We sell toys online, and parents of kids from three up keep asking for a walking robot that does something the moment it's switched on. I'd like a battery-operated one, about 250 mm tall, that walks forward by itself on a table or smooth floor, swings its arms, flashes coloured lights on head, arms and feet, and plays sounds. No steering or remote. It should manage at least 30 mm/s and never need balancing by hand. It's a cheap product and we expect to sell 200,000 a year, so watch the cost of every piece and every minute of assembly.

It travels by parcel, and most returns in this category are "arrived broken" or "stopped walking after my son held its leg". So it has to survive a drop from 850 mm, and 0.45 N m of twist at any hip or shoulder (the ASTM F963 figure for this age). Holding a limb while it runs mustn't harm it, and nor must forcing an arm round. Standing ready to play, it has to fit a box 280 mm high, 220 wide and 140 deep inside, and weigh under 500 g with its cells.

Power is ordinary AA cells, at most 14.5 mm across and 50.5 long, 4.5 V in all and 2 W at most. I want 4 hours of play from a set. Cells must only come out with a tool, and no loose fastener may get lost when they're changed. Indoor use only. Processes and suppliers are up to you.

# The design

**What the brief asks of the machine**

Three loads set the design. A fall from 850 mm at about 370 g brings 0.37 × 9.81 × 0.85 = 3.1 J. A child twists a limb with 0.45 N m. A limb is held while the motor runs, so something must slip before anything breaks. At 200,000 a year moulds pay for themselves; labour and piece count then matter most.

**How it walks without falling**

| Option | Result |
|---|---|
| Lift each foot | Feet 59 mm apart and 53 mm wide end 3 mm short of the middle, so the body would tip unless it also swayed |
| Drive wheels, legs for show | Simple, but it rolls rather than walks |
| Slide the feet on one-way wheels | Both feet stay down; chosen |

Each foot has two 14 mm wheels with ratchets. The advancing foot rolls; the other locks and pushes. With 22 teeth, at most π × 14 / 22 = 2.0 mm of a stroke is lost.

A foot fixed to its leg would tilt with it, and over the 49 mm wheelbase one wheel would lift 6 mm. So each foot hangs in a parallelogram: leg and link, 12 mm apart, keep the sole level.

**One motor for four limbs**

Separate motors for the arms would add cost and wiring. One size 130 motor turns a crankshaft across the body instead. Its cranks stand half a turn apart. Each has a pin at 3 mm radius in the slot of a lever fixed to the leg, 25 mm above the hip. That swings the leg asin(3/25) = 6.9° each way, and moves the ankle, 78 mm below the hip, through 18.7 mm. An eccentric on the same crank works the arm through a link and a 14 mm lever, about 12° each way.

Gearing is 24:8, then 30:10, 32:10 and 36:10, or 104 to 1. At 70 rpm on the crank:

- Speed: 2 × (18.7 − 2.0) × 70/60 = 39 mm/s.
- Torque: 0.7 mN m × 0.7 for the meshes × 104 = 0.05 N m.
- Push at the foot: 0.05 / 0.003 × 25/78 = 5 N. Dragging the whole toy at a friction of 0.5 would take 1.8 N.

**When a child holds on**

*Legs.* A sprung clutch with 45° dogs sits before the last gear. It should let go at about 0.08 N m on the crank. The ramps alone give 3.3 N × 3.65 mm × 3.6 = 0.043 N m and friction adds the rest, so this needs testing with the real grease. At 0.08 N m the output teeth carry 0.08 / 0.009 = 9 N. With a tooth form factor of about 0.3 that is 9 / (4.4 × 0.5 × 0.3) = 14 MPa, low for acetal.

A twist of 0.45 N m at the hip puts about 20 N on the crank pin, less than the 27 N that the clutch allows. If the leg is forced further, a peg on the thigh meets the pelvis at 8.5°.

*Arms.* The lever's two leaves click round a notched hub at an estimated 0.17 N m. A forced arm turns in steps of 30° until a lug stops it, 80° back and about 90° forward. At 0.45 N m the lug carries 0.45 / 0.0103 = 44 N.

*Shafts.* Both legs swing on one 5 mm steel shaft. A sideways push of 45 N on a foot gives 45 × 112 / 12.3 = 410 MPa, about where it starts to bend for good. A 4 mm shaft would get there at 23 N.

**Where three cells fit**

4.5 V means three cells. In a foot, the wheels leave 35 mm between them, too short for a 50.5 mm cell. Side by side in the back they need a bay of 45 by 56 mm. There they also counter the arms, which reach forward. The door has two hooks and one screw, which a clip retains.

**Materials and processes**

| Pieces | Material | Process, and what it asks |
|---|---|---|
| Body, head, limb and foot shells, gearbox | ABS | Injection moulded; 1.2 to 1.3 mm walls, draft, and side cores for the torso back, the foot upper and the sole |
| Coloured trim | ABS | Moulded in colour, mostly 1.1 mm, so it needs no paint |
| Shoulder reflectors | ABS | Moulded, then vacuum metallised |
| Domes, cannon and toe lenses | Clear ABS | Moulded; gates on edges, flanges and tabs |
| Goggle and ear lenses | PS | Moulded in red |
| Gears, cranks, levers, links, ratchets, pawls, shoulder journals, clamp plates | Acetal | Moulded; slides well, with grease in the gearbox |
| Tyres | Natural rubber | Pressed; stretched 7% over the hubs |
| Crankshaft | Steel C45 | Cut from hexagon wire, one corner ground off so each crank fits one way |
| Hip and link shafts, link and wheel pins | Steel C10C | Cold headed; collars and heads stop them wandering |
| Contacts | Brass C260 | Stamped, plated; tags fold behind the bay |
| Springs | Spring steel | Coiled |
| Boards | FR4 | Etched and soldered |

Bought parts are motor, 28 mm speaker, slide switch, cells, connectors, LEDs, plain pins, washers, screws and the clip on the door's screw. Indoor use lets all bearings be plain holes without seals.

**Wires past moving joints**

Thin pairs run through the neck, the hollow shoulder journals and the legs, with slack at each pivot. Slots of 0.7 mm pinch the 0.8 mm wires and keep them clear of the cranks. Seven leads end in keyed plugs on the main board. Only the four for the limbs are alike, and any of these may take another's place.

**Assembly and service**

1. Build feet, legs, arms and head as separate groups.
2. Load shafts, gears and motor into the right gearbox half, close it, and add the left crank and the legs.
3. Lay these works and the head in the torso front, which already carries the main board.
4. Lay in each arm 2.9 mm outward and slide it into its link.
5. Push in the plugs. The torso back then locks the arms with six screws.

Cells change through the door. The six screws open the body. The hip screws lie under cemented caps, so a leg isn't meant to be replaced.

**Check against the brief**

| Target | Verdict |
|---|---|
| About 250 mm tall | Met: 250 mm |
| Box 280 × 220 × 140 mm | Met: 250 high, about 200 wide, about 105 deep at mid swing and 125 with the limbs at their ends |
| Under 500 g | Budget 370 g with cells; the pieces as drawn may add up to about 425 g, still inside; to be weighed |
| 30 mm/s | 39 mm/s calculated; to be tested, as play in the joints takes some |
| Stands and walks unaided | Both feet stay down; balance with the arms forward to be tested |
| Lights on head, arms and feet; sounds | LEDs and a speaker are provided for; the main board's circuit that runs them at switch-on isn't in the model yet |
| Drop from 850 mm | To be tested, boxed and bare, once the hip shaft is settled |
| 0.45 N m at hip and shoulder | Load paths sized above; to be tested |
| Held or forced limbs | Clutch and detent provided; slip torques to be tested |
| 4.5 V, 2 W | 4.5 V met by three cells in series. 2 W missed as drawn: about 4.5 V × 0.45 A = 2.03 W in use, just over, and 0.85 A or 3.8 W for a moment at the start. The main board must hold the whole toy to 0.4 A, or 4.8 × 0.4 = 1.92 W on fresh cells of 1.6 V, and cut lamps and sound before the motor. This limit isn't in the model yet, and is to be measured. Whether the motor can still slip the clutch on weak cells has to be tested |
| 4 hours | To be tested: 1.2 Ah at an average of 0.3 A, but 1.8 Ah at the full 0.45 A |
| Cells behind a tool, screw kept | Met: the door's screw needs a driver, and its 4 mm clip can't pass the door's 2.7 mm hole |
| Cheap at 200,000 a year | Not costed: pieces, moulds and assembly minutes must be priced before release, the 46 screws first |

**Weak spots still open**

- There are 46 self-tapping screws and many small pieces. That is the main labour cost.
- Play at the parallelogram's corners lets the body pitch by an estimated 1.5°.
- A hard sideways pull on a foot can bend the hip shaft. So can a fall on the foot's side: at 45 N, stopping 3.1 J would take 3.1 / 45 = 69 mm. It needs a thicker shaft, or a stop that carries the leg sideways.
- A well-greased clutch could slip near the running torque, and a sure remedy is still missing. A spring that holds 0.05 N m on the ramps alone would let go at 0.08 × 0.05 / 0.043 = 0.093 N m with the estimated friction. On cells run down to 1.2 V the motor would draw 0.48 A when held and give 0.11 N m; within a limit of 0.4 A it would give about 0.11 × 0.4 / 0.48 = 0.09 N m, too little to slip that clutch. The spring's force has to be worked out from trials with the real grease; the model doesn't have this stronger spring.

design.py (build123d, millimetres) builds the pieces and their assembly, and ends with product, the parts list, where each made piece names the folder of its shop programs. Its other words: bodies: what moves as one, the first standing still; joins: how the copies of a body hold; joints: a tree, each at 0 in the pose drawn; stops: copies that meet at the end of a range; loops: pins that close a linkage; couples: gears, screws, belts and cables; followers: pushed along until they touch; rolls: how it runs on the floor; cables: drawn only; order: each copy with the way it comes from, and how far; show: about six seconds of the product at work; along: threaded on before the wire is fixed; yearly: how many are made in a year; spec: the ratings, loads, sizes and flows of such a product; drives: what moves each axis. Part 1 of 4:

FILE: design.py
"""Walking light-and-sound toy robot, 250 mm. It faces -y; left and right are its own, and its left is +x.

Half shells are drawn with their parting on XY, Y up and Z out of the mould's core.
"""
import math
from bisect import bisect
from functools import cache
from itertools import accumulate

from build123d import *


SUB, CUT = Mode.SUBTRACT, Mode.INTERSECT
BASE = (Align.CENTER, Align.CENTER, Align.MIN)
TOP = (Align.CENTER, Align.CENTER, Align.MAX)

# Mouldings
WALL = 1.3
TRIM = 1.1  # plates that lie on a shell
CEMENT = 0.1  # bond line under them
PLAY, PIN_PLAY, PIVOT_PLAY = 0.25, 0.15, 0.08  # running fits between mouldings, on steel pins, and at the four corners of a leg's parallelogram
PRESS = 0.03  # on 3 mm, a strain of 1%; whatever is pressed on or in without a knurl is also shut in, and any torque goes by flats
KNURL_GRIP = 0.02  # before the knurl, which stands 0.15 higher, is counted
DRAFT, SHUT_OFF = 1, 3.5
GROOVE_W, GROOVE_DEEP = 0.7, 0.35  # panel lines
PEG_D, PEG_HOLE, KEY_W = 2.4, 2.6, 1.2
WIRE_D, WIRE_BEND, PAD_PITCH = 0.8, 3, 3.6  # each pair of wire holes in a board has its plus toward +X

# Pan-head screws for plastics, and their bosses
SCREW_D, SCREW_L, SHORT_SCREW_L, LONG_SCREW_L = 2.3, 8, 6, 12
PILOT_D, CLEAR_D, HEAD_BORE = 1.8, 2.7, 4.9
BOSS_D, TUBE_D, SEAT, NEST = 4.8, 7.2, 1.4, 0.8  # each boss nests in the end of its tube, and so locates the halves

# Axes
HIP_Z, ANKLE_Z, SHOULDER_Z = 112, 34, 176
LEG_X, SHOULDER_X = 29.5, 46.5
CRANK_Z, THROW = HIP_Z + 25, 3
LINK_Y, LINK_DROP = 12, 1.5  # the parallelogram's second side lies this far behind and under hip and ankle
LINK_TOP, LINK_FOOT = (LINK_Y, HIP_Z - LINK_DROP), (LINK_Y, ANKLE_Z - LINK_DROP)
HIP_STOP, HIP_STOP_Z = 8.5, 99  # degrees at which a peg of a forced leg meets the pelvis; the crank swings it 6.9
SHOULDER_ARM = 14
SHAFT_D, PIN_D, LEVER_PIN_D, WASHER_T = 3, 2, 4, 0.3
HIP_SHAFT_D, LINK_SHAFT_D = 5, 4  # they stay elastic to about 45 N sideways on a foot and 55 N on its toe

# Torso. Rows: height, half width, depth from the parting, fullness (2 is an ellipse)
CHEST_ROWS = [(87, 8, 6, 2.2), (88.5, 13, 12.5, 2.2), (92, 17, 18.5, 2.2), (100, 20.5, 23.5, 2.2), (108, 24, 24.6, 2.2), (116, 28.8, 24.6, 2.3), (123, 30.4, 24.8, 2.5),
              (129, 33.8, 26.8, 2.7), (135, 36.8, 29, 2.9), (145, 39.6, 31, 3), (153, 39.6, 31.8, 3), (160, 37.4, 31.7, 3.4), (166, 35.4, 31, 4), (174, 35, 28.8, 3.5), (181, 33.4, 24, 2.9),
              (186, 29.5, 19, 2.6), (189, 23.5, 16.2, 2.3), (191, 18.5, 15.2, 2.1), (192.7, 16.5, 14.8, 2.1)]
BACK_DEPTH = 0.88  # the back is this much of the chest's depth
PELVIS_X, WAIST_Z = 17.6, 119.9  # the legs swing beside and under these
TORSO_SCREWS = [(side * x, z, meet) for x, z, meet in ((29.4, 159.5, 14), (29.6, 140, 12), (9, 95.2, 7)) for side in (1, -1)]  # x, z, how far the tube reaches into the front
CHEST_PLATE = [(0, 123.4), (5.8, 123.4), (6.6, 126), (9.2, 128.2), (13, 130), (22, 133.2), (25.6, 136), (29, 140), (34, 142), (46, 146), (46, 195), (20.5, 195), (20.5, 189), (8.8, 181.2), (5.4, 185.3), (0, 185.3)]
BACK_PLATE = [(0, 182.8), (25, 182.8), (25, 145.4), (46, 146), (46, 195), (20.5, 195), (20.5, 189), (14, 187.2), (0, 187.2)]
CHEST_PANEL = [(0, 152), (16, 153.5), (19, 154.8), (30, 158.4), (34, 166.6), (31.2, 179.6), (26.6, 183.2), (9.7, 177.8), (4.3, 183.2), (0, 183.2)]
BELT = [(0, 110), (5.8, 109), (3.6, 104), (2.8, 99), (2.8, 88.8), (11.3, 89.8), (11.9, 108), (19, 115.6), (26, 115.8), (28.6, 119.9), (36, 119.9), (36, 123.4), (13.6, 123.4), (11.8, 116.8), (0, 116.8)]
BACK_BELT = [(0, 110.4), (10.4, 110.4), (17, 115.6), (21, 116.8), (24, 119.9), (36, 119.9), (36, 123.4), (26, 123.4), (26, 121.2), (4.9, 121.2), (4.5, 114), (0, 114)]
ARM_HOLE = [(-6, 154), (8, 155), (12.4, 161), (10.4, 182), (6.6, 189), (-6, 190)]  # left free in the plates
PLATE_PEGS, PANEL_PEGS = [(23, 145), (-23, 145)], [(24, 162), (-24, 162)]
BACK_PLATE_PEGS, BELT_PEGS, BACK_BELT_PEGS = [(30, 150), (-30, 150)], [(7.6, 103.5), (-7.6, 103.5)], [(9, 116), (-9, 116)]
HEX_Z, HEX_R, HEX_SEAT, HEX_FACE = 154.4, 18.6, 32.4, 36.4
HEX_STEP_R, HEX_STEP_FACE, HEX_SCREW_X = 13.4, 39, 10
BUTTON_D, BUTTON_FACE = 12, 42.6
BUCKLE_Z, BUCKLE_W, BUCKLE_H, BUCKLE_SEAT, BUCKLE_FACE, BUCKLE_PAD = 114.5, 19.2, 12.4, 26.2, 31.2, 21.4
JOURNAL_D, JOURNAL_COLLAR_X, JOURNAL_WEB_Z = 16, 36.7, 165.2  # shoulder bearings
NECK_W, NECK_D = 20, 8
WIRE_SLOT, SLOT_DEEP = 0.7, 2.7  # each slot pinches a pair of wires, one on the other
LEG_COMB, SUPPLY_COMB_X, SUPPLY_COMBS_Z = (25.2, 133.6, 19), 22, (131, 152)  # x, z and the slot's floor in the chest; on the floor of the bay
GEARBOX_COMB_Z, GEARBOX_SLOTS_Y = 163, (1, 4.2, 7.4)

# Battery bay, for three IEC LR6 (AA) cells of 14.5 x 50.5 at most
CELL_D, CELL_L, CELL_PITCH, CELL_Y = 14.3, 50.3, 15, 20.4
BAY_W, BAY_Z, BAY_L, BAY_FLOOR, BAY_TOP = 45.2, 124, 55.6, 13.1, 28
CONTACT_T, CONTACT_W, CONTACT_H, CONTACT_SLOT, BAY_WALL = 0.3, 12.6, 12.4, 0.6, 1.4
TAG_W, TAG_FOLD, TAG_HOLE_AT, TAG_HOLE_D = 3.4, 4.8, 3.1, 1.2  # each contact's tag passes through the floor, and is folded over behind it
TAG_NECK, TAG_BEND = BAY_WALL - CONTACT_T, math.pi / 2 * 1.5 * CONTACT_T
PIP_D, PIP_H, PIP_AT = 2.4, 0.6, CELL_Y - BAY_FLOOR  # reaches the shortest plus pole, or centres a spring
SPRING_D, SPRING_WIRE, SPRING_FREE = 4.6, 0.4, 8
SPRING_L = BAY_L - CELL_L - 2 * CONTACT_T - PIP_H
DOOR_SCREW_Z, HOOK_X, HOOK_W, HOOK_L = 119, 8.8, 4, 1.8
DOOR_PAD, DOOR_TAB, DOOR_CHEEK_X, CLIP_AT = 22.4, 30.1, 2.25, 23.2  # a clip on the door's screw rises between two cheeks until the thread is out, and meets the tab
CLIP_GROOVE, CLIP_D, CLIP_T = 1.5, 4, 0.4  # DIN 6799
SWITCH_Z, SWITCH_Y, SWITCH_EARS, SWITCH_TRAVEL = 102.8, 12.6, 7.5, 3
MAIN_T, BOARD_T = 1, 0.8  # main board and lamp boards
BOARD_W, BOARD_H, BOARD_Z, BOARD_SEAT = 52, 18, 155.5, 23.6
BOARD_SCREWS = [(16, 5), (-16, 5)]
# Sockets of the main board, whose X runs to the robot's right. A series: pitch, length beyond the pins, width, height, pins off the middle
PICOBLADE, JST_PH, SOCKET_X = (1.25, 3, 3.2, 4.2, 0.45), (2, 3.9, 4.5, 6, -0.55), 22
LAMP_PLUG, SUPPLY_PLUG, HEAD_PLUG, MOTOR_PLUG = (2, PICOBLADE), (3, PICOBLADE), (4, PICOBLADE), (2, JST_PH)  # only the limbs' plugs are alike, and any of them may take another's place
PLUG_HEAD = 0.8
SOCKETS = {"supply": ((-SOCKET_X, -6.45), SUPPLY_PLUG), "motor": ((SOCKET_X, -5.6), MOTOR_PLUG), "head": ((-SOCKET_X, 2.15), HEAD_PLUG),
           "left leg": ((-SOCKET_X, -2.15), LAMP_PLUG), "left arm": ((-SOCKET_X, 6.45), LAMP_PLUG), "right leg": ((SOCKET_X, 0), LAMP_PLUG), "right arm": ((SOCKET_X, 6.45), LAMP_PLUG)}

# Head
HELMET_ROWS = [(193.1, 15.5, 17, 2.8), (195, 20.5, 20.6, 3), (200, 24.6, 22.6, 3.3), (208, 26.8, 23.8, 3.5), (218, 27.3, 24.2, 3.5), (227, 26, 23.6, 3.3),
               (233, 23, 21.4, 2.9), (238, 18.2, 17.2, 2.5), (242, 11.6, 11.4, 2.2), (243.5, 6, 6, 2.1)]
CREST_ROWS = [(231, 11.2, 20, 4), (237, 11, 19, 4), (243, 10.4, 17.4, 3.8), (247, 9, 14.5, 3.4), (249.2, 7.2, 10.5, 3), (250, 5.4, 6.5, 2.8)]
CREST_INSERT, CREST_PEG = [(0, 236.3), (7.8, 236.3), (6.2, 243.6), (0, 243.6)], [(4.2, 240), (-4.2, 240)]
EAR_Z, EAR_D, EAR_X, EAR_FLANGE_X = 216, 20, 32.2, 29
EAR_POD = [(17.6, 21), (17.2, 26.5), (15, 30), (11.8, 31.8)]  # radius and x
FACE_Z, FACE_W, FACE_H, FACE_CORNER, FACE_R, FACE_APEX, FACE_SEAT = 212.9, 42, 34.4, 8, 45, 26.4, 15.5
FACE_SCREWS = [(8.5, 199), (-8.5, 199)]
GOGGLES = [(0, 208.6), (3.4, 205.4), (8, 204.4), (13.5, 206.8), (17.4, 212.4), (18.2, 219), (16.6, 223), (13.8, 224.5), (10, 224.8)]
GOGGLES_PROUD, EYE_X, EYE_Z, EYE_W, EYE_H = 2.8, 7.6, 215.7, 7.6, 10
EYE_BOARD_W, EYE_BOARD_H, EYE_PEG_X, EYE_PADS = 36, 19, 11.4, {"supply": (0, -4.2), "left": (0, 0), "right": (0, 4.2)}
HELMET_SCREWS = [(16.5, 203, 6), (-16.5, 203, 6), (0, 239.5, 5)]
SPEAKER_D, SPEAKER_H, SPEAKER_Z, SPEAKER_SEAT = 28, 5, 217, 18.6
SPEAKER_RIM, SPEAKER_RIM_H, SPEAKER_TRAY, SPEAKER_FLOOR, SPEAKER_CUP, SPEAKER_VENT = 2, 0.6, 2.6, 22, 13.5, 2.2

# Legs. Rows: height, front, back, depth from the parting, fullness, place of the crown
THIGH_OUT = [(70, -12, 15.5, 11.8, 2.6, 2), (77, -15, 18, 13.2, 2.7, 2), (88, -16.6, 19.6, 14, 2.7, 2), (100, -15.8, 19.4, 12.6, 2.7, 2), (110, -13.4, 18.6, 9.4, 2.7, 2), (116, -9.6, 16, 6.4, 2.7, 2), (118.6, -5.5, 9, 4.4, 2.7, 2)]
THIGH_IN = [(70, -12, 15.5, 11.8, 2.6, 2), (77, -15, 18, 12.5, 2.7, 2), (88, -16.6, 19.6, 11.8, 2.8, 2), (100, -15.8, 19.4, 11.2, 3.4, 2), (110, -13.4, 18.6, 11.2, 4, 2), (116, -9.6, 16, 11.2, 4, 2), (118.6, -5.5, 9, 11.1, 4, 2)]
SHIN_ROWS = [(23, -10, 17, 16.4, 2.7, 4), (33, -14, 21.5, 17.5, 2.7, 5), (45, -15.6, 24, 18.3, 2.7, 6), (57, -15.2, 23, 16.6, 2.7, 5), (68, -13.8, 19.4, 12.8, 2.7, 3.5), (75, -12.8, 16.7, 10.9, 2.6, 2), (82, -12.5, 16.3, 10.2, 2.6, 2)]
GUARD_ROWS = [(30, -19.4, 3, 12.4, 4.2, -8), (45, -19.7, 3, 12.6, 4.2, -8), (60, -18.4, 3, 12, 3.8, -7), (70, -16, 3, 10.4, 3.2, -5), (78, -13.8, 3, 9.3, 2.8, -4), (84, -12.6, 3, 8.4, 2.7, -4)]
KNEE = [(-22, 78.6), (-11, 77), (-1, 72.6), (5, 72.6), (13, 76), (24, 78)]  # lower edge of the thigh
HEM = [(-24, 35.8), (-13.5, 35.6), (-11.5, 33.6), (-4, 26.6), (4.5, 26.6), (11, 31.4), (16, 34), (28, 36.6)]  # lower edge of the shin
THIGH_LINE = [(8, 105.8), (-1.5, 105.4), (-7.4, 101), (-10, 90), (-10, 83), (-10.2, 78.6)]
THIGH_LINE_IN = [(9, 92), (0, 92), (-6.2, 88.5), (-8, 82.6), (-6, 78.2), (1, 75.2), (8, 76.2)]
SHIN_LINE = [(-9.4, 60.6), (-6.6, 57.4), (-5.8, 51), (-6, 41), (-7.2, 35.4), (-8.6, 32.8)]
LEG_SCREWS = [(0, HIP_STOP_Z, NEST), (6.8, 66.4, -3), (1.6, 42.4, 5)]  # the second tube ends short of the link, which passes behind its boss
HIP_CAP_D, HIP_CAP_SEAT, HIP_CAP_FACE, HIP_CAP_SLOPE, HIP_BOSS_D = 9.6, 2.6, 7.9, 24, 7.8
HIP_CAP_WALL, HIP_CAP_KEY_PLAY = 1.1, 0.15
HIP_SCREW_D, HIP_SCREW_L, HIP_WASHER = 3, 6, (7, 3.2, 0.5)  # M3, under the cap
HIP_LEVER_X, LEVER_T, LEVER_W, CRANK_PIN_D = 20.8, 2.8, 9.2, 4
LINK_T, LEG_LINK_T, LINK_W, LINK_WALL = 2.4, 5, 4, 1.3

# Feet. Rows: height, half width, toe, heel, fullness at the toe and at the heel
SOLE_Z, FOOT_Z, LENS_Z, LENS_END, COLLAR_Z, FOOT_WAIST = 1.5, 4.3, 14.7, -18.5, 30.4, -2
FOOT_ROWS = [(FOOT_Z, 26.4, -44.6, 32, 2.5, 3.3), (LENS_Z, 25.8, -43.8, 31.4, 2.5, 3.3), (20, 24.2, -38.6, 29.4, 2.5, 3.3), (25, 21.2, -29.6, 25.4, 2.6, 3.2), (28.6, 17.4, -20.6, 20.6, 2.7, 3.1)]
INSTEP = [(-38.6, 16.2), (-35.6, 22.4), (-24, 28.4)], [(-20.6, 28.9), (-19.6, COLLAR_Z), (18, COLLAR_Z), (20, 26), (20, 16.2)]
INSTEP_W = 26
ANKLE_HOLLOW_X, ANKLE_HOLLOW = 10.4, [(-19, 36), (-5.4, 25.4), (5.6, 25.4), (24, 36)]
LUG_W, LUG_FRONT, LUG_BACK, LUG_TOP, LUG_WALL = 17.2, -11.5, 17.2, 38.2, 1.8
TONGUE_W, TONGUE_FRONT = 10.4, -16.6  # fills the middle of the gap under the shin guard
WHEELS_Y, WHEEL_D, WHEEL_W, WHEEL_HUB_D, TYRE_W, TYRE_BORE = (-27, 22.4), 14, 14, 10.7, 5, 10
RATCHET_TEETH, RATCHET_ROOT, RATCHET_TIP, RATCHET_CATCH = 22, 5.4, 6.4, 135
PAWL_AT, PAWL_STOP, PAWL_LIFT = (1.5, 9.9), (-5, 12.1), 18  # from the axle; degrees
CHEEK_X, CHEEK_T = WHEEL_W / 2 + 0.4, 1.6
SOLE_SCREWS, LENS_PEGS, LENS_GATE = [(17, -7, 9), (-17, -7, 9)], [(18.4, -23), (-18.4, -23)], (21.8, -23)
LENS_FACET_PITCH = 0.062  # share of the toe's outline
TOE_BOARD_W, TOE_BOARD_H, TOE_BOARD_Y, TOE_PADS = 22, 12, -35.4, (4.5, 3.8)
FOOT_COMB_Y, FOOT_COMB_FLOOR = -19, 24.4

# Arms, about the shoulder's centre. Each: splay, swing, twist, bend at the elbow
RIGHT_ARM, LEFT_ARM = (23, 3.7, -11, 24), (22.2, -2.5, 0, 45)
UPPER_ARM, BALL_R, ELBOW_R = 33, 15, 9.9
ARM_SEAT_X, ARM_SEAT_WALL, LEVER_SCREW_R, LEVER_WAY = 37.2, 3, 5.3, 5  # the flat that faces the torso
SPIGOT_L, SPIGOT_FLANK = 0.8, 32  # the journal's end lies in a cone of the seat
FLANGE_R, FLANGE_T, FLANGE_LUG = 9.4, 1.4, 11.2  # the lug meets a web of the back before the shoulder rim meets the chest or the wires twist
ARM_STOP = 80  # degrees that an arm can be forced backward
# Detent: two leaves of the lever press their noses into the journal's hub with 12 N, and let a forced arm click round at about 0.17 N m
DETENT_D, DETENT_T, DETENT_NOTCHES, DETENT_DEEP, LEAF_T, LEAF_SPAN = 10.4, 3, 12, 0.4, 1, (-7.2, 9.8)
CLAMP_D, CLAMP_T = 16, 2.2
RIM_TILT, RIM_H, PAD_H, RIM_D, RIM_LOBES, RIM_SCREW_R = (-15, -5.5, 0), 9, 12, 49.6, 6, 5.4
RIM_MARK_D, RIM_SLOT_TURN = 3.4, 150
DOME_D, DOME_H = 43.6, 13.6
PAD_WALL, RIM_LAMP_Z, CANNON_LAMP_Z = 1.8, 7, 2.2
# Profiles: radius, length along the limb
BALL = [(BALL_R, 0), (14.7, 6), (13.7, 12), (12.6, 15.4)]
BICEPS = [(9.6, 8), (9.5, 18), (9.1, 27), (8.7, UPPER_ARM + 1)]
RIGHT_FOREARM = [(11, 3), (14.2, 8.5), (17.6, 18.5), (19.7, 32), (19.8, 46), (18.6, 58)]
LEFT_FOREARM = [(10.8, 3.4), (13, 8.5), (16.2, 19), (19, 31), (20.4, 47), (20.8, 66.5)]
RIGHT_CUFF = [(-30, 19), (-17.4, 23.2), (-15.8, 22.6), (-13.6, 19), (-11.6, 23.4), (4, 25), (30, 22)]  # across, along; a second notch, at the parting, would be an undercut
LEFT_CUFF = [(-30, 18), (-14.8, 18), (-15.2, 27), (-12.2, 27.6), (-10.4, 22), (-7.8, 24.6), (2, 23.4), (8, 23), (30, 24)]
LEFT_BAND, LEFT_PLATE = (30.5, 35.5), [(-30, 42.6), (-9, 43.4), (-5, 52.4), (8, 52.4), (12, 47), (30, 47)]
RIGHT_PLATE = [(-17, 22), (-18.8, 38), (-14.4, 48.6), (14.4, 48.6), (18.8, 38), (17, 22)]  # on the inner half
CUFF_STEP = 0.6
RIGHT_SCREWS, LEFT_SCREWS = [(-11, 44), (11, 44)], [(8.5, 24), (12.4, 52)]  # in the forearm
BICEPS_SCREW = 12
CAP_AT, CAP_D, CAP_TOP, CAP_PEG_D = (2, 35.5), 21, 23.2, 3.6  # blue cap on the right forearm
STUD_AT, STUD_D, STUD_TOP = (4.6, 43), 11, 21.4  # round boss on the left forearm
CONE_D, CONE_AT, CONE_H = 33, 54.8, 17.6
DISH_D, DISH_AT, DISH_COLLAR_D, DISH_PEG_AT, DISH_PEG_D = 59, 67, 35.6, 61, 3.4
LAMP_D, LAMP_PEG_R, LAMP_PADS = 23, 8.6, {"in": (0, 1.4), "onward": (0, -1.4)}  # round lamp boards

# Gearbox, in y and z; teeth, pins and the cranks' hubs (70 rpm) run in grease
MODULE, BACKLASH, PINION_SHIFT, WHEEL_SHIFT = 0.5, 0.08, 0.25, -0.2
MOTOR_TEETH, CROWN_TEETH, PINION_TEETH, FIRST_TEETH, SECOND_TEETH, OUTPUT_TEETH = 8, 24, 10, 30, 32, 36
MOTOR_D, MOTOR_FLATS, MOTOR_L, MOTOR_NOSE, MOTOR_SHAFT_L = 20.1, 15.1, 25, 6.1, 9  # size 130
PINION_L, PINION_DROP = 5, 7.4
MOTOR_Y, MOTOR_Z, CROWN_Z, SECOND_BEARING = -10, 157.5, 146, 225
GEARBOX_X, GEARBOX_WALL, GEARBOX_FRONT, GEARBOX_BELLY = 13, 1.2, -19.3, -25
GEARBOX = [(15.8, 107.1), (15.8, 115), (11.5, 120), (11.5, 184.1), (GEARBOX_FRONT, 184.1), (GEARBOX_FRONT, 147.6), (GEARBOX_BELLY, 141.8), (GEARBOX_BELLY, 133), (-19.6, 123), (-16, 114.5), (-9.5, 107.1)]
GEARBOX_SCREWS = [(4.4, 177, NEST), (4.4, 153.5, NEST), (-8.6, 115.8, NEST)]
CROWN_X, FIRST_X, SECOND_X, OUTPUT_X = (-7.4, -1.55), (-7.2, -0.8), (-8.6, 6), (1.1, 8.2)  # from end to end
GEAR_W, OUTPUT_W, HIP_HUB_D, CRANK_HUB_D, CRANK_HUB_X, ECCENTRIC_D = 2.4, 4.4, 8, 6.2, 8.4, 12.8
SPACER_D, SPACER_BORE, MASTER_FLAT = 5.5, 3.55, 1.25  # the right crank's hub runs on to the output gear; one corner of the hexagon is ground off
# Slip clutch: 3 to 3.6 N on ramps of 45 degrees let go at about 0.08 N m on the crank. On cells run down to 1.2 V the motor still gives 0.11, so a held limb doesn't stall it
CLUTCH_X, CLUTCH_D, CLUTCH_T, DOGS, DOG_W, DOG_H, DOG_RAMP = -1.2, 9.2, 1.8, 6, 2.2, 0.6, 45
CLUTCH_SPRING_D, CLUTCH_SPRING_WIRE, CLUTCH_SPRING_FREE, CLUTCH_SPRING_L = 4.6, 0.4, 8, CLUTCH_X - GEAR_W - SECOND_X[0]
CLUTCH_SPIGOT_D, CLUTCH_SPIGOT_L = 3.6, 3.6  # centres the spring, which turns close by the compound gear's teeth
ARM_LINK_X = GEARBOX_X + 0.4
SHOULDER_LEVER_X = ARM_LINK_X + LINK_T + PLAY
HEEL_RIB_Y, HEEL_RIB_L, HEEL_RIB_X = (8.4, 9.5), 7, SHOULDER_LEVER_X - 0.4  # behind the wires; keeps the shoulder lever on its hub
FLANGE_X = SHOULDER_LEVER_X + DETENT_T + 0.1
THRUST_RIB_X, ARM_SLIDE = FLANGE_X + FLANGE_T + 0.3, 2.9  # an arm is laid in the chest this far out, and slid into its link; the back's rib then locks it
CRANKSHAFT_L, HIP_SHAFT_L, LINK_SHAFT_L = 32, 2 * (LEG_X + HIP_CAP_SEAT + 0.2), 2 * LEG_X + LEG_LINK_T + 0.6
SHAFT_COLLAR, SHAFT_COLLAR_T = 0.9, 1.6  # stands proud at the middle of hip and link shaft, between the gearbox halves
RATIO = CROWN_TEETH / MOTOR_TEETH * FIRST_TEETH * SECOND_TEETH * OUTPUT_TEETH / PINION_TEETH**3


# ---------------------------------------------------------------- Shapes that many pieces are built from


def tan(degrees):
    return math.tan(math.radians(degrees))


def polar(radius, degrees):
    return radius * math.cos(math.radians(degrees)), radius * math.sin(math.radians(degrees))


def both_sides(half):
    """A symmetric outline from its half on +x."""
    return [p for p in half if p[0]] + [(-x, y) for x, y in half[::-1] if x]


def inset(points, by):
    """An outline moved inward."""
    turn = math.copysign(1, sum(a[0] * b[1] - a[1] * b[0] for a, b in zip(points, points[1:] + points[:1])))
    out = []
    for a, b, c in zip(points[-1:] + points[:-1], points, points[1:] + points[:1]):
        u, v = (Vector(b) - Vector(a)).normalized(), (Vector(c) - Vector(b)).normalized()
        way = (u + v) * (turn * by / (1 + u.dot(v)))
        out.append((b[0] - way.Y, b[1] + way.X))
    return out


def box(x0, x1, y0, y1):
    return [(x0, y0), (x1, y0), (x1, y1), (x0, y1)]


def prism(points, z0, z1, draft=DRAFT, r=0, at=Plane.XY):
    """An outline at z0, with corners of radius r, that narrows by the draft on its way to z1."""
    points = list(points)
    with BuildPart() as part:
        for z, by in ((z0, 0), (z1, abs(z1 - z0) * tan(draft))):
            with BuildSketch(at.offset(z)) as outline:
                with BuildLine():
                    Polyline(*inset(points, by), close=True)
                make_face()
                if r:
                    fillet(outline.vertices(), r)
        loft(ruled=True)
    return part.part.solid()


def post(at, d, z0, z1, draft=0.65, on=Plane.XY):
    """A round post or hole, d across at z0, that widens by the draft on its way to z1."""
    plane = Plane(on.from_local_coords((*at, z0)), x_dir=on.x_dir, z_dir=on.z_dir * (z1 - z0))
    length = abs(z1 - z0)
    return Solid.make_cone(d / 2, d / 2 + length * tan(draft), length, plane) if draft else Solid.make_cylinder(d / 2, length, plane)


def turned(*runs, at=Plane.XY, seam=0):
    """A body turned about Z. Each run is a corner (radius, z), or a list of them that one curve passes through."""
    plane = Plane(at.origin, x_dir=at.x_dir, z_dir=-at.y_dir)
    runs = [run if isinstance(run, list) else [run] for run in runs]
    with BuildPart() as part:
        with BuildSketch(plane):
            with BuildLine():
                for run, following in zip(runs, runs[1:] + runs[:1]):
                    if len(run) == 3:
                        ThreePointArc(*run)
                    elif len(run) > 3:
                        Spline(*run)
                    if math.dist(run[-1], following[0]) > 1e-6:
                        Line(run[-1], following[0])
            make_face()
        revolve(axis=Axis(at.origin, at.z_dir))
    return part.part.solid().rotate(Axis(at.origin, at.z_dir), seam)


def ball(at, radius):
    """A ball whose seam lies out of the way, toward -Z, with its poles along Y."""
    return Solid.make_sphere(radius, Plane(at, x_dir=(0, 0, -1), z_dir=(0, 1, 0)))


def half_space(z, way):
    """All that lies above (1) or below (-1) a level."""
    return Solid.make_box(600, 600, 150, Plane((-300, -300, z if way > 0 else z - 150)))


def even(rows, count):
    """Rows at even steps, on curves that pass through the given ones and never overshoot them."""
    steps = [math.hypot(b[0] - a[0], max(abs(v - u) for u, v in zip(a[1:4], b[1:4]))) for a, b in zip(rows, rows[1:])]
    rates = [[(v - u) / h for u, v in zip(a, b)] for a, b, h in zip(rows, rows[1:], steps)]
    slopes = [rates[0], *([2 * p * q / (p + q) if p * q > 0 else 0 for p, q in zip(a, b)] for a, b in zip(rates, rates[1:])), rates[-1]]
    run, out = [0, *accumulate(steps)], []
    for i in range(count):
        s = i * run[-1] / (count - 1)
        k = min(bisect(run, s), len(steps)) - 1
        t, h = (s - run[k]) / steps[k], steps[k]
        out.append([(1 + 2 * t) * (1 - t) ** 2 * a + t * (1 - t) ** 2 * h * p + t * t * (3 - 2 * t) * b + t * t * (t - 1) * h * q
                    for a, b, p, q in zip(rows[k], rows[k + 1], slopes[k], slopes[k + 1])])
    return out


def handle(fullness):
    """The handle of the cubic that draws a quarter of that fullness."""
    return (2 ** (-1 / fullness) - 0.5) / 0.375


def hull(rows, wall=0.0, count=12):
    """Half a smooth body along Y, through rows (y, x0, x1, depth, fullness, crown), from just under XY upward.
    With a wall it lies so far inside that skin (outside, if negative). Its sides and both ends have draft."""
    rows = even(rows, count)
    near = [(rows[max(k - 1, 0)], rows[min(k + 1, count - 1)]) for k in range(count)]
    flares = [[way * (b[i] - a[i]) / (b[0] - a[0]) for i, way in ((1, -1), (2, 1), (3, 1))] for a, b in near]
    heights = [row[0] + wall * math.sin(math.atan(sum(flare) / 3)) for row, flare in zip(rows, flares)]
    heights[0], heights[-1] = rows[0][0] + wall, rows[-1][0] - wall
    if wall > 0:
        for k in range(1, count - 1):
            heights[k] = max(heights[k], heights[k - 1] + 0.5 * (rows[k][0] - rows[k - 1][0]))
            heights[-1 - k] = min(heights[-1 - k], heights[-k] - 0.5 * (rows[-k][0] - rows[-1 - k][0]))
    sections = []
    for k, ((y, x0, x1, depth, fullness, crown), flare, height) in enumerate(zip(rows, flares, heights)):
        left, right, top = (wall * math.hypot(1, m) - m * (height - y) for m in flare)
        x0, x1, depth, full = x0 + left, x1 - right, depth - top, handle(fullness)
        rise = full * depth
        lean0, lean1 = (tan(1.2) * (rise + 1) * math.hypot(1, m) for m in flare[:2])
        poles = [(x0, -1), (x0 + lean0, rise), (crown + (x0 + lean0 - crown) * full, depth), (crown + (x1 - lean1 - crown) * full, depth), (x1 - lean1, rise), (x1, -1)]
        tilt = tan(0.8) * (1 - 2 * k / (count - 1))
        poles = [Vector(x, height + tilt * z, z) for x, z in poles]
        sections.append(Wire([Edge.make_bspline(poles, [0, 0, 0, 0, 1, 1, 2, 2, 2, 2], 3), Edge.make_line(poles[-1], poles[0])]))
    return Solid.make_loft(sections)


def centred(rows, scale=1.0):
    return [(y, -half, half, depth * scale, fullness, 0) for y, half, depth, fullness in rows]


def panel_line(points, floor):
    """The cutter of a panel line that follows the points, down to the given body."""
    middle = Edge.make_spline([Vector(at) for at in points])
    left, right = ([middle @ (k / 12) + (middle % (k / 12)).rotate(Axis.Z, turn) * GROOVE_W / 2 for k in range(13)] for turn in (90, -90))
    with BuildPart() as line:
        with BuildSketch():
            with BuildLine():
                Spline(*left)
                Spline(*right)
                Line(left[0], right[0])
                Line(left[-1], right[-1])
            make_face()
        extrude(amount=40)
        add(floor, mode=SUB)
    return line.part


def dimples(places, radius, deep):
    """Hollow facets at (point, outward normal)."""
    return [Solid.make_sphere(radius, Plane(point + normal * (radius - deep), x_dir=normal, z_dir=Plane(point, z_dir=normal).x_dir)) for point, normal in places]


def depth(body, x, y):
    """How high a body stands over a place."""
    return max(point.Z for point, _ in body.solid().faces().filter_by(GeomType.BSPLINE).sort_by(SortBy.AREA)[-1].find_intersection_points(Axis((x, y, 0), (0, 0, 1))))


def less(body, *cutters):
    """A body with others taken out of it."""
    with BuildPart() as part:
        add(body)
        for cutter in cutters:
            if cutter:
                add(cutter, mode=SUB)
    return part.part


def boss(at, z0, z1=45, on=Plane.XY):
    """A boss with its pilot hole, from its tip at z0."""
    return less(post(at, BOSS_D, z0, z1, on=on), post(at, PILOT_D + 0.05, z0, z1, -0.55, on))


def bore(at, d, z0, narrowest, z1, land=0, draft=0.55):
    """A long bore that two core pins form; one that grips has a straight land."""
    return post(at, d, narrowest - land, z0, draft).fuse(*[post(at, d, narrowest - land, narrowest, 0)] if land else [], post(at, d, narrowest, z1, draft))


def bosses(screws, on=Plane.XY):
    return [boss((x, y), meet - NEST, on=on) for x, y, meet in screws]


def tubes(screws, top=45, on=Plane.XY):
    return [post((x, y), TUBE_D, -meet, top, on=on) for x, y, meet in screws]


def seat(meet):
    """Where a screw's head bears in its tube."""
    return NEST + SEAT - meet


def tube_bores(screws, on=Plane.XY):
    """Nest, clearance hole and room for head and driver."""
    bores = []
    for x, y, meet in screws:
        nest = BOSS_D / 2 + 0.1
        profile = [(0, -meet - 1), (nest + 0.2, -meet - 1), (nest + 0.2, -meet), (nest, NEST - meet), (CLEAR_D / 2, NEST - meet), (CLEAR_D / 2, seat(meet)),
                   (HEAD_BORE / 2, seat(meet)), (HEAD_BORE / 2 + 50 * tan(0.65), seat(meet) + 50), (0, seat(meet) + 50)]
        bores.append(turned(*profile, at=on.shift_origin(on.from_local_coords((x, y, 0)))))
    return bores


def rib(x0, x1, y0, y1, tip, root=45):
    """A rib that thickens from its tip to its root."""
    return prism(box(x0, x1, y0, y1), tip, root, -0.6)


def comb(x0, x1, y, floor, root, slots):
    """A rib with slots that grip the wires, each behind a lead-in."""
    way = math.copysign(1, floor - root)
    tip, half = floor + way * SLOT_DEEP, WIRE_SLOT / 2
    slot = both_sides([(half - 0.02, floor), (half + 0.02, tip - way * 0.6), (half + 0.6, tip + way * 0.2)])
    return less(rib(x0, x1, y - 0.6, y + 0.6, tip, root), [prism([(x + u, v) for u, v in slot], -y - 2, 2 - y, 0, at=Plane.XZ) for x in slots])


def lead_in(at, d, z, way, size=0.5):
    """The chamfer at the mouth of a bore that runs that way from z."""
    return post(at, d - 0.2, z + way * (size + 0.1), z - way * 0.01, 45)


def notch(x0, x1, y0, y1, top):
    """An opening at the parting."""
    return prism(box(x0, x1, y0, y1), -1, top, 3)


def meeting(a, ra, b, rb):
    """The point ra from a and rb from b, on the right of the way from a to b."""
    gap = math.dist(a, b)
    turn = math.degrees(math.atan2(b[1] - a[1], b[0] - a[0]) - math.acos((ra * ra + gap * gap - rb * rb) / (2 * ra * gap)))
    return plus(a, polar(ra, turn))


def plus(a, b):
    return a[0] + b[0], a[1] + b[1]


def bearing(a, b):
    return math.degrees(math.atan2(b[1] - a[1], b[0] - a[0]))


# ---------------------------------------------------------------- The skin: each body lies `wall` inside it


@cache
def chest(front, wall):
    return hull(centred(CHEST_ROWS, 1 if front else BACK_DEPTH), wall, 26)


def sideways(side):
    """The plane of a shoulder or an ear, whose Z runs outward."""
    return Plane((0, 0, 0), x_dir=(0, 1, 0), z_dir=(side, 0, 0))


def leg_rooms(wall):
    return [prism(box(side * (PELVIS_X - wall), side * 60, 70, WAIST_Z + wall), 0, 40, -0.6).moved(Pos(0, 0, -1.5)) for side in (1, -1)]


def hexagon(radius):
    return [(x, HEX_Z + y) for x, y in (polar(radius, 60 * k) for k in range(6))]


@cache
def torso(front, wall):
    with BuildPart() as part:
        add(chest(front, wall))
        add(leg_rooms(wall), mode=SUB)
        if front:
            add(prism(hexagon(HEX_R - wall * 1.15), 20, HEX_SEAT - wall, 0.6))  # seat of the hexagonal boss
    return part.part


@cache
def helmet(wall):
    with BuildPart() as part:
        add(hull(centred(HELMET_ROWS), wall, 14))
        add(crest(wall))
        for side in (1, -1):
            pod = [(r - wall * k, x - wall * (1 - k * k) ** 0.5) for (r, x), k in zip(EAR_POD, (1, 0.95, 0.68, 0.3))]
            add(turned((0, EAR_POD[0][1] - 3), pod, (0, EAR_X + 0.6 - wall), at=sideways(side)).moved(Pos(0, EAR_Z)))
        add(half_space(-0.5 * bool(wall), -1), mode=SUB)
    return part.part


@cache
def crest(wall):
    return hull(centred(CREST_ROWS), wall, 10)


@cache
def thigh(outer, wall):
    return hull(THIGH_OUT if outer else THIGH_IN, wall, 14)


@cache
def shin(wall):
    return hull(SHIN_ROWS, wall, 10)


def above(edge, lift=0.0, draft=DRAFT):
    """What lies above an edge in a leg's side view."""
    return prism([(x, y + lift) for x, y in edge] + [(edge[-1][0], 130), (edge[0][0], 130)], -2, 30, draft)


@cache
def leg(outer, wall):
    with BuildPart() as upper:
        add(thigh(outer, wall))
        add(above(KNEE, wall * 1.2, 2), mode=CUT)
    with BuildPart() as part:
        add(shin(wall))
        add(hull(GUARD_ROWS, wall, 8))
        add(upper.part)
    return part.part


def foot_outline(row, wall=0.0):
    """The plan of a foot at one height."""
    z, half, toe, heel, toe_n, heel_n = row
    half, toe, heel, a, b, waist = half - wall, toe + wall, heel - wall, handle(toe_n), handle(heel_n), FOOT_WAIST
    front = [(half, waist), (half, waist + (toe - waist) * a), (half * a, toe), (-half * a, toe), (-half, waist + (toe - waist) * a), (-half, waist)]
    back = [(-half, waist), (-half, waist + (heel - waist) * b), (-half * b, heel), (half * b, heel), (half, waist + (heel - waist) * b), (half, waist)]
    return Wire([Edge.make_bspline([(x, y, z) for x, y in poles], [0, 0, 0, 0, 1, 1, 2, 2, 2, 2], 3) for poles in (front, back)])


@cache
def shoe(wall):
    rows = [FOOT_ROWS[0], *even([(z, toe, half, heel, a, b) for z, half, toe, heel, a, b in FOOT_ROWS[1:]], 7)]
    rows[1:] = [(z, half, toe, heel, a, b) for z, toe, half, heel, a, b in rows[1:]]
    low = [foot_outline((FOOT_Z - 0.5 * bool(wall), *rows[0][1:]), wall), foot_outline((LENS_Z - 0.3 * wall, *rows[1][1:]), wall)]
    high = [foot_outline((row[0] - wall * steep, *row[1:]), wall * (1.05 - 0.5 * steep)) for row, steep in zip(rows[2:], (0.6, 0.75, 0.82, 0.88, 0.94, 1))]
    return Solid.make_loft(low).fuse(Solid.make_loft(low[1:] + high))


@cache
def foot(wall):
    arc, corners = INSTEP
    outline = inset(arc + corners, wall)
    with BuildPart() as instep:
        with BuildSketch(Plane.YZ):
            with BuildLine():
                ThreePointArc(*outline[:3])
                Polyline(*outline[2:], outline[0])
            make_face()
        extrude(amount=INSTEP_W, both=True)
        add(prism(box(-INSTEP_W / 2 + wall, INSTEP_W / 2 - wall, -60, 40), 22, 40, 3).fuse(prism(box(-INSTEP_W / 2 + wall, INSTEP_W / 2 - wall, -60, 40), 22, 10, 0)), mode=CUT)
    with BuildPart() as part:
        add(shoe(wall))
        add(instep.part)
        for side in (1, -1):
            leaning = Plane((side * (ANKLE_HOLLOW_X + ANKLE_Z * tan(3)), 0, 0), x_dir=(0, 1, 0), z_dir=(1, 0, side * tan(3)))
            add(prism(inset(ANKLE_HOLLOW, -wall), -side * wall, side * 20, 0, at=leaning), mode=SUB)  # room for the shin's tab
    return part.part


def arm_place(arm, side=1):
    """Where an arm lies; a right one is drawn as a left one and mirrored in its parting."""
    splay, swing, twist, bend = arm
    return Pos(side * SHOULDER_X, 0, SHOULDER_Z) * Rot(swing, 0, 0) * Rot(0, -side * splay, 0) * Location(Plane.YZ) * Rot(0, side * twist, 0)


DOWN_ARM = Plane((0, 0, 0), x_dir=(1, 0, 0), z_dir=(0, -1, 0))
UNDER = Plane((0, 0, 0), x_dir=(1, 0, 0), z_dir=(0, 0, -1))  # the inner half's own plane
PAD = Plane(Rot(*RIM_TILT) * Pos(0, 0, PAD_H))


def forearm_place(arm):
    return Pos(0, -UPPER_ARM) * Rot(0, 0, -arm[3])


def arm_seat(arm):
    """The flat on which the shoulder journal is screwed; its Z points into the torso."""
    return Plane(arm_place(arm).inverse() * Location(Plane((ARM_SEAT_X, 0, SHOULDER_Z), x_dir=(0, 1, 0), z_dir=(-1, 0, 0))))


def within(profile, wall):
    """A turned profile moved inward."""
    near = [(profile[max(k - 1, 0)], profile[min(k + 1, len(profile) - 1)]) for k in range(len(profile))]
    ways = [Vector(b[1] - a[1], a[0] - b[0]).normalized() for a, b in near]
    return [(r - wall * way.X, s - wall * way.Y) for (r, s), way in zip(profile, ways)]


def along(arm):
    """The forearm's own plane: Z runs from the elbow to the cannon."""
    return Plane(forearm_place(arm) * Location(DOWN_ARM))


def in_forearm(arm, across, length):
    return tuple((forearm_place(arm) * Pos(across, -length)).position)[:2]


@cache
def forearm(arm, wall):
    profile = RIGHT_FOREARM if arm == RIGHT_ARM else LEFT_FOREARM
    inner = within(profile, wall)
    if wall > 0:
        inner[0] = (profile[0][0] - wall * 0.7, profile[0][1] + wall)
    return turned((0, inner[0][1] - 3), inner, (0, inner[-1][1] - 2), at=along(arm))


@cache
def arm_body(arm, wall):
    r = BALL_R - wall
    barrel = [(r, 0), *within(BALL, wall)[1:-1], (BALL[-1][0] - wall * 0.8, BALL[-1][1] - wall * 0.8)]
    with BuildPart() as part:
        add(turned([(0, -r), polar(r, -45), (r, 0)], barrel, (0, barrel[-1][1] + 4), at=DOWN_ARM))
        add(turned((0, BICEPS[0][1]), within(BICEPS, wall), (0, BICEPS[-1][1]), at=DOWN_ARM))
        add(Solid.make_sphere(ELBOW_R - wall, Plane((0, -UPPER_ARM, 0), x_dir=(1, 0, 0), z_dir=(0, -1, 0))))
        add(forearm(arm, wall))
        add([post((0, 0), 40, -wall * thick / WALL, 20, 0, on) for on, thick in ((PAD, PAD_WALL), (arm_seat(arm), ARM_SEAT_WALL))], mode=SUB)
    return part.part


# ---------------------------------------------------------------- Torso

BAY = box(-BAY_W / 2, BAY_W / 2, BAY_Z, BAY_Z + BAY_L)
UPRIGHT = Plane((0, 0, 0), x_dir=(1, 0, 0), z_dir=(0, 1, 0))


def journal_radius(x):
    """A shoulder's journal narrows outward by its draft."""
    return JOURNAL_D / 2 - (x - THRUST_RIB_X) * tan(0.5)


def torso_notches(front):
    """Openings at the parting: neck, shoulder bearings, hip levers, hip hubs, the legs' stop pegs and the link shaft."""
    cuts = [notch(-NECK_W / 2 - 0.2, NECK_W / 2 + 0.2, 189.5, 196, NECK_D + 0.2)]
    hub, peg = (HIP_HUB_D + PLAY) / 2, TUBE_D / 2 + 0.1
    bearing_bore = [(journal_radius(x) + PLAY / 2 + 0.03, x) for x in (THRUST_RIB_X - 0.5, ARM_SEAT_X + 1)]

    def leaning_end(cut, x):
        """The mould's halves shut on this face."""
        return cut.split(Plane((x, 0, 0), z_dir=(math.copysign(1, x), 0, tan(SHUT_OFF))), Keep.BOTTOM)

    for side in (1, -1):
        shoulder = turned((0, THRUST_RIB_X - 0.5), *bearing_bore, (0, ARM_SEAT_X + 1), at=sideways(side)).moved(Pos(0, SHOULDER_Z))
        cuts.append(leaning_end(shoulder, side * (JOURNAL_COLLAR_X + 0.7)))
        cuts.append(turned((0, PELVIS_X - 3), (hub, PELVIS_X - 3), (hub, PELVIS_X + 0.2), (0, PELVIS_X + 0.8), at=sideways(side)).moved(Pos(0, HIP_Z)))
        cuts.append(notch(side * (HIP_LEVER_X - 0.8), side * 27, WAIST_Z - 1, WAIST_Z + 3, 6.6))
        cuts.append(notch(side * (PELVIS_X - 3), side * (PELVIS_X + 1), HIP_STOP_Z - peg - 0.6, HIP_STOP_Z + peg + 0.7, peg + (HIP_Z - HIP_STOP_Z) * tan(HIP_STOP)))
        if not front:
            (y, z), r = LINK_TOP, LINK_SHAFT_D / 2 + 0.1
            flare = (y + r) * tan(SHUT_OFF)
            slot = [(z - r - flare, -1), (z + r + flare, -1), (z + r, y + r), (z - r, y + r)]
            cuts.append(leaning_end(prism([(u, v * side) for u, v in slot], PELVIS_X - 2.2, PELVIS_X + 2, 0, r=r - 0.4, at=sideways(side)), side * (PELVIS_X + flare + 0.1)))
    return cuts


def journal_collars():
    """The outer bearing of each shoulder, which also backs up the arm's seat."""
    r = JOURNAL_D / 2 + WALL + 0.1
    return [turned((0, 26), (r, 26), (r, JOURNAL_COLLAR_X), (0, JOURNAL_COLLAR_X + 0.3), at=sideways(side)).moved(Pos(0, SHOULDER_Z)) for side in (1, -1)]


def journal_ribs(x, web_from):
    """The inner bearing of each shoulder, and a web that ties it to the side wall."""
    ribs = [(x, x + 1.3, JOURNAL_WEB_Z + 0.3, 195), (web_from, 46, JOURNAL_WEB_Z, JOURNAL_WEB_Z + 1.15)]
    return [rib(side * x0, side * x1, low, top, 0) for side in (1, -1) for x0, x1, low, top in ribs]


def link_rests():
    """While the chest lies open, each arm link leans on a rib, with its eye where the lever's pin arrives."""
    y, z = plus((0, SHOULDER_Z), polar(SHOULDER_ARM + LEVER_PIN_D / 2 + 1.7 + 0.35, 180 + LEVER_DROP))
    face, x = Plane((0, z, -y), z_dir=(0, -tan(LEVER_DROP), 1)), ARM_LINK_X + LINK_T / 2
    return [rib(side * (x - 0.55), side * (x + 0.55), z - 2.6, z + 2.6, 12).split(face, Keep.TOP) for side in (1, -1)]


def holes(places, d, z0=12, z1=45):
    return [post(at, d, z0, z1, 0) for at in places]


def make_torso_front():
    (comb_x, comb_z, comb_floor), bearing_x = LEG_COMB, THRUST_RIB_X + ARM_SLIDE
    inside = bosses(TORSO_SCREWS) + journal_ribs(bearing_x, bearing_x) + link_rests()
    inside += [comb(side * comb_x - 2.2, side * comb_x + 2.2, comb_z, comb_floor, 45, [side * comb_x]) for side in (1, -1)]
    inside += [rib(x - 0.55, x + 0.55, BOARD_Z - BOARD_H / 2 - 0.5, BOARD_Z - BOARD_H / 2 + 2, BOARD_SEAT) for x in (18.4, -18.4)]  # bear the push of the plugs
    inside += [boss((x, BOARD_Z + z), BOARD_SEAT) for x, z in BOARD_SCREWS]
    inside += [rib(x - 0.6, x + 0.6, z, z + 7, -y + 0.15) for x in (8, -8) for y, z in ((GEARBOX_BELLY, 131), (GEARBOX_FRONT, 174))]  # hold the gearbox
    inside.append(post((0, BUCKLE_Z), 6, BUCKLE_PAD, 40, 2))
    with BuildPart() as part:
        add(torso(True, 0))
        add(journal_collars())
        add(half_space(0, -1), mode=SUB)
        add(less(torso(True, WALL), inside), mode=SUB)
        add(torso_notches(True), mode=SUB)
        add(holes(PLATE_PEGS + PANEL_PEGS + BELT_PEGS, PEG_HOLE, 19), mode=SUB)
        add(holes([(HEX_SCREW_X, HEX_Z), (-HEX_SCREW_X, HEX_Z), (0, BUCKLE_Z)], CLEAR_D, 20), mode=SUB)
    return part.part


def hook_slots():
    """Slots in the bay's upper wall for the door's hooks."""
    top = BAY_Z + BAY_L
    return [prism(box(x - HOOK_W / 2 - 0.3, x + HOOK_W / 2 + 0.3, -BAY_TOP - 0.1, WALL + 0.1 - BAY_TOP), top - 0.5, top + 60, -0.6, at=UPRIGHT) for x in (HOOK_X, -HOOK_X)]


@cache
def bay():
    """The room for the cells, with ribs between them and T-slots for the contacts."""
    ribs = [prism(box(x - 0.8, x + 0.8, BAY_Z + 9, BAY_Z + BAY_L - 9), BAY_FLOOR, BAY_FLOOR + 3.4, 3) for x in (CELL_PITCH / 2, -CELL_PITCH / 2)]
    edge, top = CELL_PITCH + CONTACT_W / 2 + 0.1, BAY_FLOOR + 6
    for end, way in ((BAY_Z, 1), (BAY_Z + BAY_L, -1)):
        slot, head, middle, web = end + way * CONTACT_SLOT, end + way * (CONTACT_SLOT + 0.9), -way * CELL_PITCH / 2, (CELL_PITCH - CONTACT_W) / 2 - 0.1
        back = end - way
        ribs.append(prism([(middle - web, back), (middle + web, back), (middle + web, slot), (middle + web + 1, slot), (middle + web + 1, head),
                           (middle - web - 1, head), (middle - web - 1, slot), (middle - web, slot)], BAY_FLOOR, top, 0.5))
        for side in (1, -1):
            ribs.append(prism([(side * x, y) for x, y in ((edge, back), (edge + 3, back), (edge + 3, head), (edge - 1, head), (edge - 1, slot), (edge, slot))], BAY_FLOOR, top, 0.5))
    return less(prism(BAY, BAY_FLOOR, 40, -0.5), ribs)

def tag_slots():
    return [prism(box(x - TAG_W / 2 - 0.2, x + TAG_W / 2 + 0.2, end + way * 0.001, end + way), BAY_FLOOR + 0.5, BAY_FLOOR - 3, 0)
            for x in (CELL_PITCH, -CELL_PITCH) for end, way in ((BAY_Z, 1), (BAY_Z + BAY_L, -1))]


def switch_well(wall):
    """The hollow in which a finger reaches the switch."""
    return prism(box(-3.9 - wall, 3.9 + wall, SWITCH_Z - 2.2 - wall, SWITCH_Z + 2.2 + wall), SWITCH_Y + WALL - wall, 30, -7)


def make_torso_back():
    top = BAY_Z + BAY_L
    floor = BAY_FLOOR - BAY_WALL
    inside = tubes(TORSO_SCREWS) + journal_ribs(THRUST_RIB_X, FLANGE_X + 0.25) + [prism(inset(BAY, -BAY_WALL), floor, 40, -0.5), switch_well(1.3)]
    inside += [boss((x, SWITCH_Z), SWITCH_Y) for x in (SWITCH_EARS, -SWITCH_EARS)] + [post((0, DOOR_SCREW_Z), BOSS_D, DOOR_TAB - LONG_SCREW_L - 0.8, 30)]
    inside += [comb(x - 1.8, x + 1.8, z, floor - 0.1, floor + 0.5, [x]) for x in (SUPPLY_COMB_X, -SUPPLY_COMB_X) for z in SUPPLY_COMBS_Z]
    inside += [rib(x * 0.78, x * 0.9, z - 0.6, z + 0.6, BAY_FLOOR - 1.2) for x, z, meet in TORSO_SCREWS[:4]]  # tie the tubes to the bay
    with BuildPart() as part:
        add(torso(False, 0))
        add(journal_collars())
        add(half_space(0, -1), mode=SUB)
        add(prism(inset(BAY, -2.3), 15, BAY_TOP + WALL, 1, r=2))
        add(prism(box(-30, 30, 100, top + 0.1), BAY_TOP, 40, -1), mode=SUB)  # the door lies here
        add(post((0, DOOR_SCREW_Z), 8, DOOR_PAD, 15, 1))
        add(less(torso(False, WALL), inside), mode=SUB)
        add(tubes(TORSO_SCREWS, 1))
        add(tube_bores(TORSO_SCREWS) + torso_notches(False), mode=SUB)
        add(bay(), mode=SUB)
        add(hook_slots() + tag_slots() + holes([(0, DOOR_SCREW_Z)], PILOT_D) + holes(BACK_PLATE_PEGS + BACK_BELT_PEGS, PEG_HOLE), mode=SUB)
        add(switch_well(0).fuse(prism(box(-3.4, 3.4, SWITCH_Z - 1.8, SWITCH_Z + 1.8), SWITCH_Y + WALL + 0.5, SWITCH_Y - 1, 0)), mode=SUB)
    return part.part


def make_battery_door():
    top, half = BAY_Z + BAY_L - 0.1, BAY_W / 2 + 2
    outline = both_sides([(4, DOOR_SCREW_Z - 3.4), (4.6, BAY_Z - 2), (half, BAY_Z - 2), (half, top)])
    with BuildPart() as part:
        add(prism(outline, BAY_TOP, BAY_TOP + WALL, 2, r=1.5))
        for side in (1, -1):
            x = side * HOOK_X
            add(prism(box(x - HOOK_W / 2, x + HOOK_W / 2, top - 3, top + HOOK_L), BAY_TOP, BAY_TOP - WALL + 0.1, 2))  # hook
            add(prism(box(side * (BAY_W / 2 - 1.3), side * (BAY_W / 2 - 0.1), BAY_Z + 6, top - 6), BAY_TOP, BAY_TOP - 2, 3))  # guide
            add(prism(box(side * (DOOR_CHEEK_X - 0.05), side * (DOOR_CHEEK_X + 1.3), DOOR_SCREW_Z - 2.4, DOOR_SCREW_Z + 2.4), BAY_TOP, DOOR_PAD, 0.6))  # cheek
        add(post((0, DOOR_SCREW_Z), 5.4, DOOR_TAB, BAY_TOP + 1, 15))
        add([prism(box(-7, 7, y, y + 1.2), BAY_TOP + WALL, BAY_TOP + WALL + 0.5, 20) for y in (129, 132, 135)])  # thumb grip
        add(holes([(0, DOOR_SCREW_Z)], CLEAR_D), mode=SUB)
    return part.part


def plate(skin, lift, outline, pegs, reach=2.4):
    """A plate that lies on a skin, lift above it, trimmed to an outline, with pegs that reach into the shell."""
    with BuildPart() as part:
        add(skin(-lift - TRIM))
        add(outline, mode=CUT)
        add(less(skin(-lift), [post(at, PEG_D, depth(skin(0), *at) - reach, 45, 0.5) for at in pegs]), mode=SUB)
    return part.part


def front_skin(wall):
    return chest(True, wall)


def back_skin(wall):
    return chest(False, wall)


def arm_holes():
    return [prism([(z, y * side) for y, z in ARM_HOLE], 20, 60, 0, r=4, at=sideways(side)) & prism(box(side * 26.8, side * 70, 140, 200), -1, 20, 4) for side in (1, -1)]


def hexagon_window():
    return prism(hexagon(HEX_R + 0.15), 24, 45, -1)


def make_chest_plate():
    with BuildPart() as part:
        add(plate(front_skin, CEMENT, prism(both_sides(CHEST_PLATE), 0, 40, 0.7, r=1), PLATE_PEGS))
        add(arm_holes() + [hexagon_window()] + holes(PANEL_PEGS, PEG_HOLE), mode=SUB)
    return part.part


def make_back_plate():
    with BuildPart() as part:
        add(plate(back_skin, CEMENT, prism(both_sides(BACK_PLATE), 0, 32, 0.7, r=0.8), BACK_PLATE_PEGS))
        add(arm_holes() + [post(screw[:2], 5.6, 10, 40, 1) for screw in TORSO_SCREWS[:2]], mode=SUB)
    return part.part


def panel_hem():
    """Cuts off the feather edges where the panel's wings meet the chest's steep sides."""
    return prism([(150, -2), (200, -2), (200, 10.6), (150, 30.8)], -60, 60, 0, at=Plane.YZ)


def make_chest_panel():
    with BuildPart() as part:
        add(plate(front_skin, 2 * CEMENT + TRIM, prism(both_sides(CHEST_PANEL), 10, 40, 0.7, r=1), PANEL_PEGS))
        add([hexagon_window(), panel_hem()], mode=SUB)
    return part.part


def oval(wall=0.0):
    """The buckle's skin."""
    with BuildPart() as part:
        with BuildSketch(Plane((0, BUCKLE_Z, BUCKLE_FACE - BUCKLE_H / 2), x_dir=(1, 0, 0), z_dir=(0, 1, 0))):
            Ellipse(BUCKLE_W / 2 - wall, BUCKLE_H / 2 - wall)
            split(bisect_by=Plane.XZ, keep=Keep.BOTTOM)
        revolve(axis=Axis((0, BUCKLE_Z, BUCKLE_FACE - BUCKLE_H / 2), (1, 0, 0)))
    return part.part


def make_belt():
    with BuildPart() as part:
        add(front_skin(-CEMENT - TRIM))
        add(prism(both_sides(BELT), 0, 40, 0.7, r=0.8), mode=CUT)
        with BuildSketch(Plane.XY.offset(BUCKLE_SEAT)):
            with Locations((0, BUCKLE_Z)):
                Ellipse(BUCKLE_W / 2 - 0.4, BUCKLE_H / 2 - 0.3)
        extrude(amount=-4)  # the buckle stands on this pad
        add(less(front_skin(-CEMENT), [post(at, PEG_D, depth(front_skin(0), *at) - 2.4, 45, 0.5) for at in BELT_PEGS]), mode=SUB)
        add(holes([(0, BUCKLE_Z)], BOSS_D + 0.3), mode=SUB)
    return part.part


def make_back_belt():
    return plate(back_skin, CEMENT, prism(both_sides(BACK_BELT), 0, 40, 0.7, r=0.8), BACK_BELT_PEGS)


def make_buckle():
    with BuildPart() as part:
        add(oval())
        add(half_space(BUCKLE_SEAT, -1), mode=SUB)
        add(less(oval(1.3), boss((0, BUCKLE_Z), BUCKLE_SEAT - 1.4)), mode=SUB)
        add(boss((0, BUCKLE_Z), BUCKLE_SEAT - 1.4, BUCKLE_SEAT + 1))
    return part.part


def hex_body(wall):
    with BuildPart() as part:
        add(prism(hexagon(HEX_R - wall * 1.15), HEX_SEAT - bool(wall), HEX_FACE - wall, 3, r=1.2 - wall / 2))
        add(prism(hexagon(HEX_STEP_R - wall * 0.9), HEX_FACE - wall, HEX_STEP_FACE - wall, 14, r=1 - wall / 3))
    return part.part


def make_hexagonal_boss():
    with BuildPart() as part:
        add(hex_body(0))
        add(less(hex_body(1.3), [boss((x, HEX_Z), HEX_SEAT) for x in (HEX_SCREW_X, -HEX_SCREW_X)]), mode=SUB)
        add(holes([(0, HEX_Z)], BUTTON_D + 0.3, HEX_FACE), mode=SUB)
    return part.part


def make_chest_centre():
    r, flange, tall = BUTTON_D / 2, HEX_STEP_FACE - 1.35 - HEX_SEAT, BUTTON_FACE - HEX_SEAT
    with BuildPart() as part:
        add(turned((r - 1.2, 0), (r - 0.1, 0), (r, flange - 1.2), (r + 0.9, flange - 1.2), (r + 0.9, flange), (r, flange), [(r - 0.05, tall - 2.6), (r - 0.9, tall - 0.8), (r - 2.6, tall)],
                   (0, tall), (0, tall - 1.3), [(r - 2.8, tall - 1.3), (r - 1.8, tall - 1.8), (r - 1.35, tall - 2.8)]))
    return part.part


def tag_x(cells):
    """The tag lies under the outer cell."""
    return pips(cells)[0][0]


def contact_outline(cells, tag_l):
    half, x = (CONTACT_W + CELL_PITCH * (cells - 1)) / 2, tag_x(cells)
    return [(x + TAG_W / 2, -tag_l), (x + TAG_W / 2, 0), (half, 0), (half, CONTACT_H), (-half, CONTACT_H), (-half, 0), (x - TAG_W / 2, 0), (x - TAG_W / 2, -tag_l)]


def flat_tag(reach):
    """How far along the flat tag a place of its folded leg lies."""
    return TAG_NECK + TAG_BEND + reach - 2 * CONTACT_T


def pips(cells):
    return [(CELL_PITCH * (k - (cells - 1) / 2), PIP_AT) for k in range(cells)]
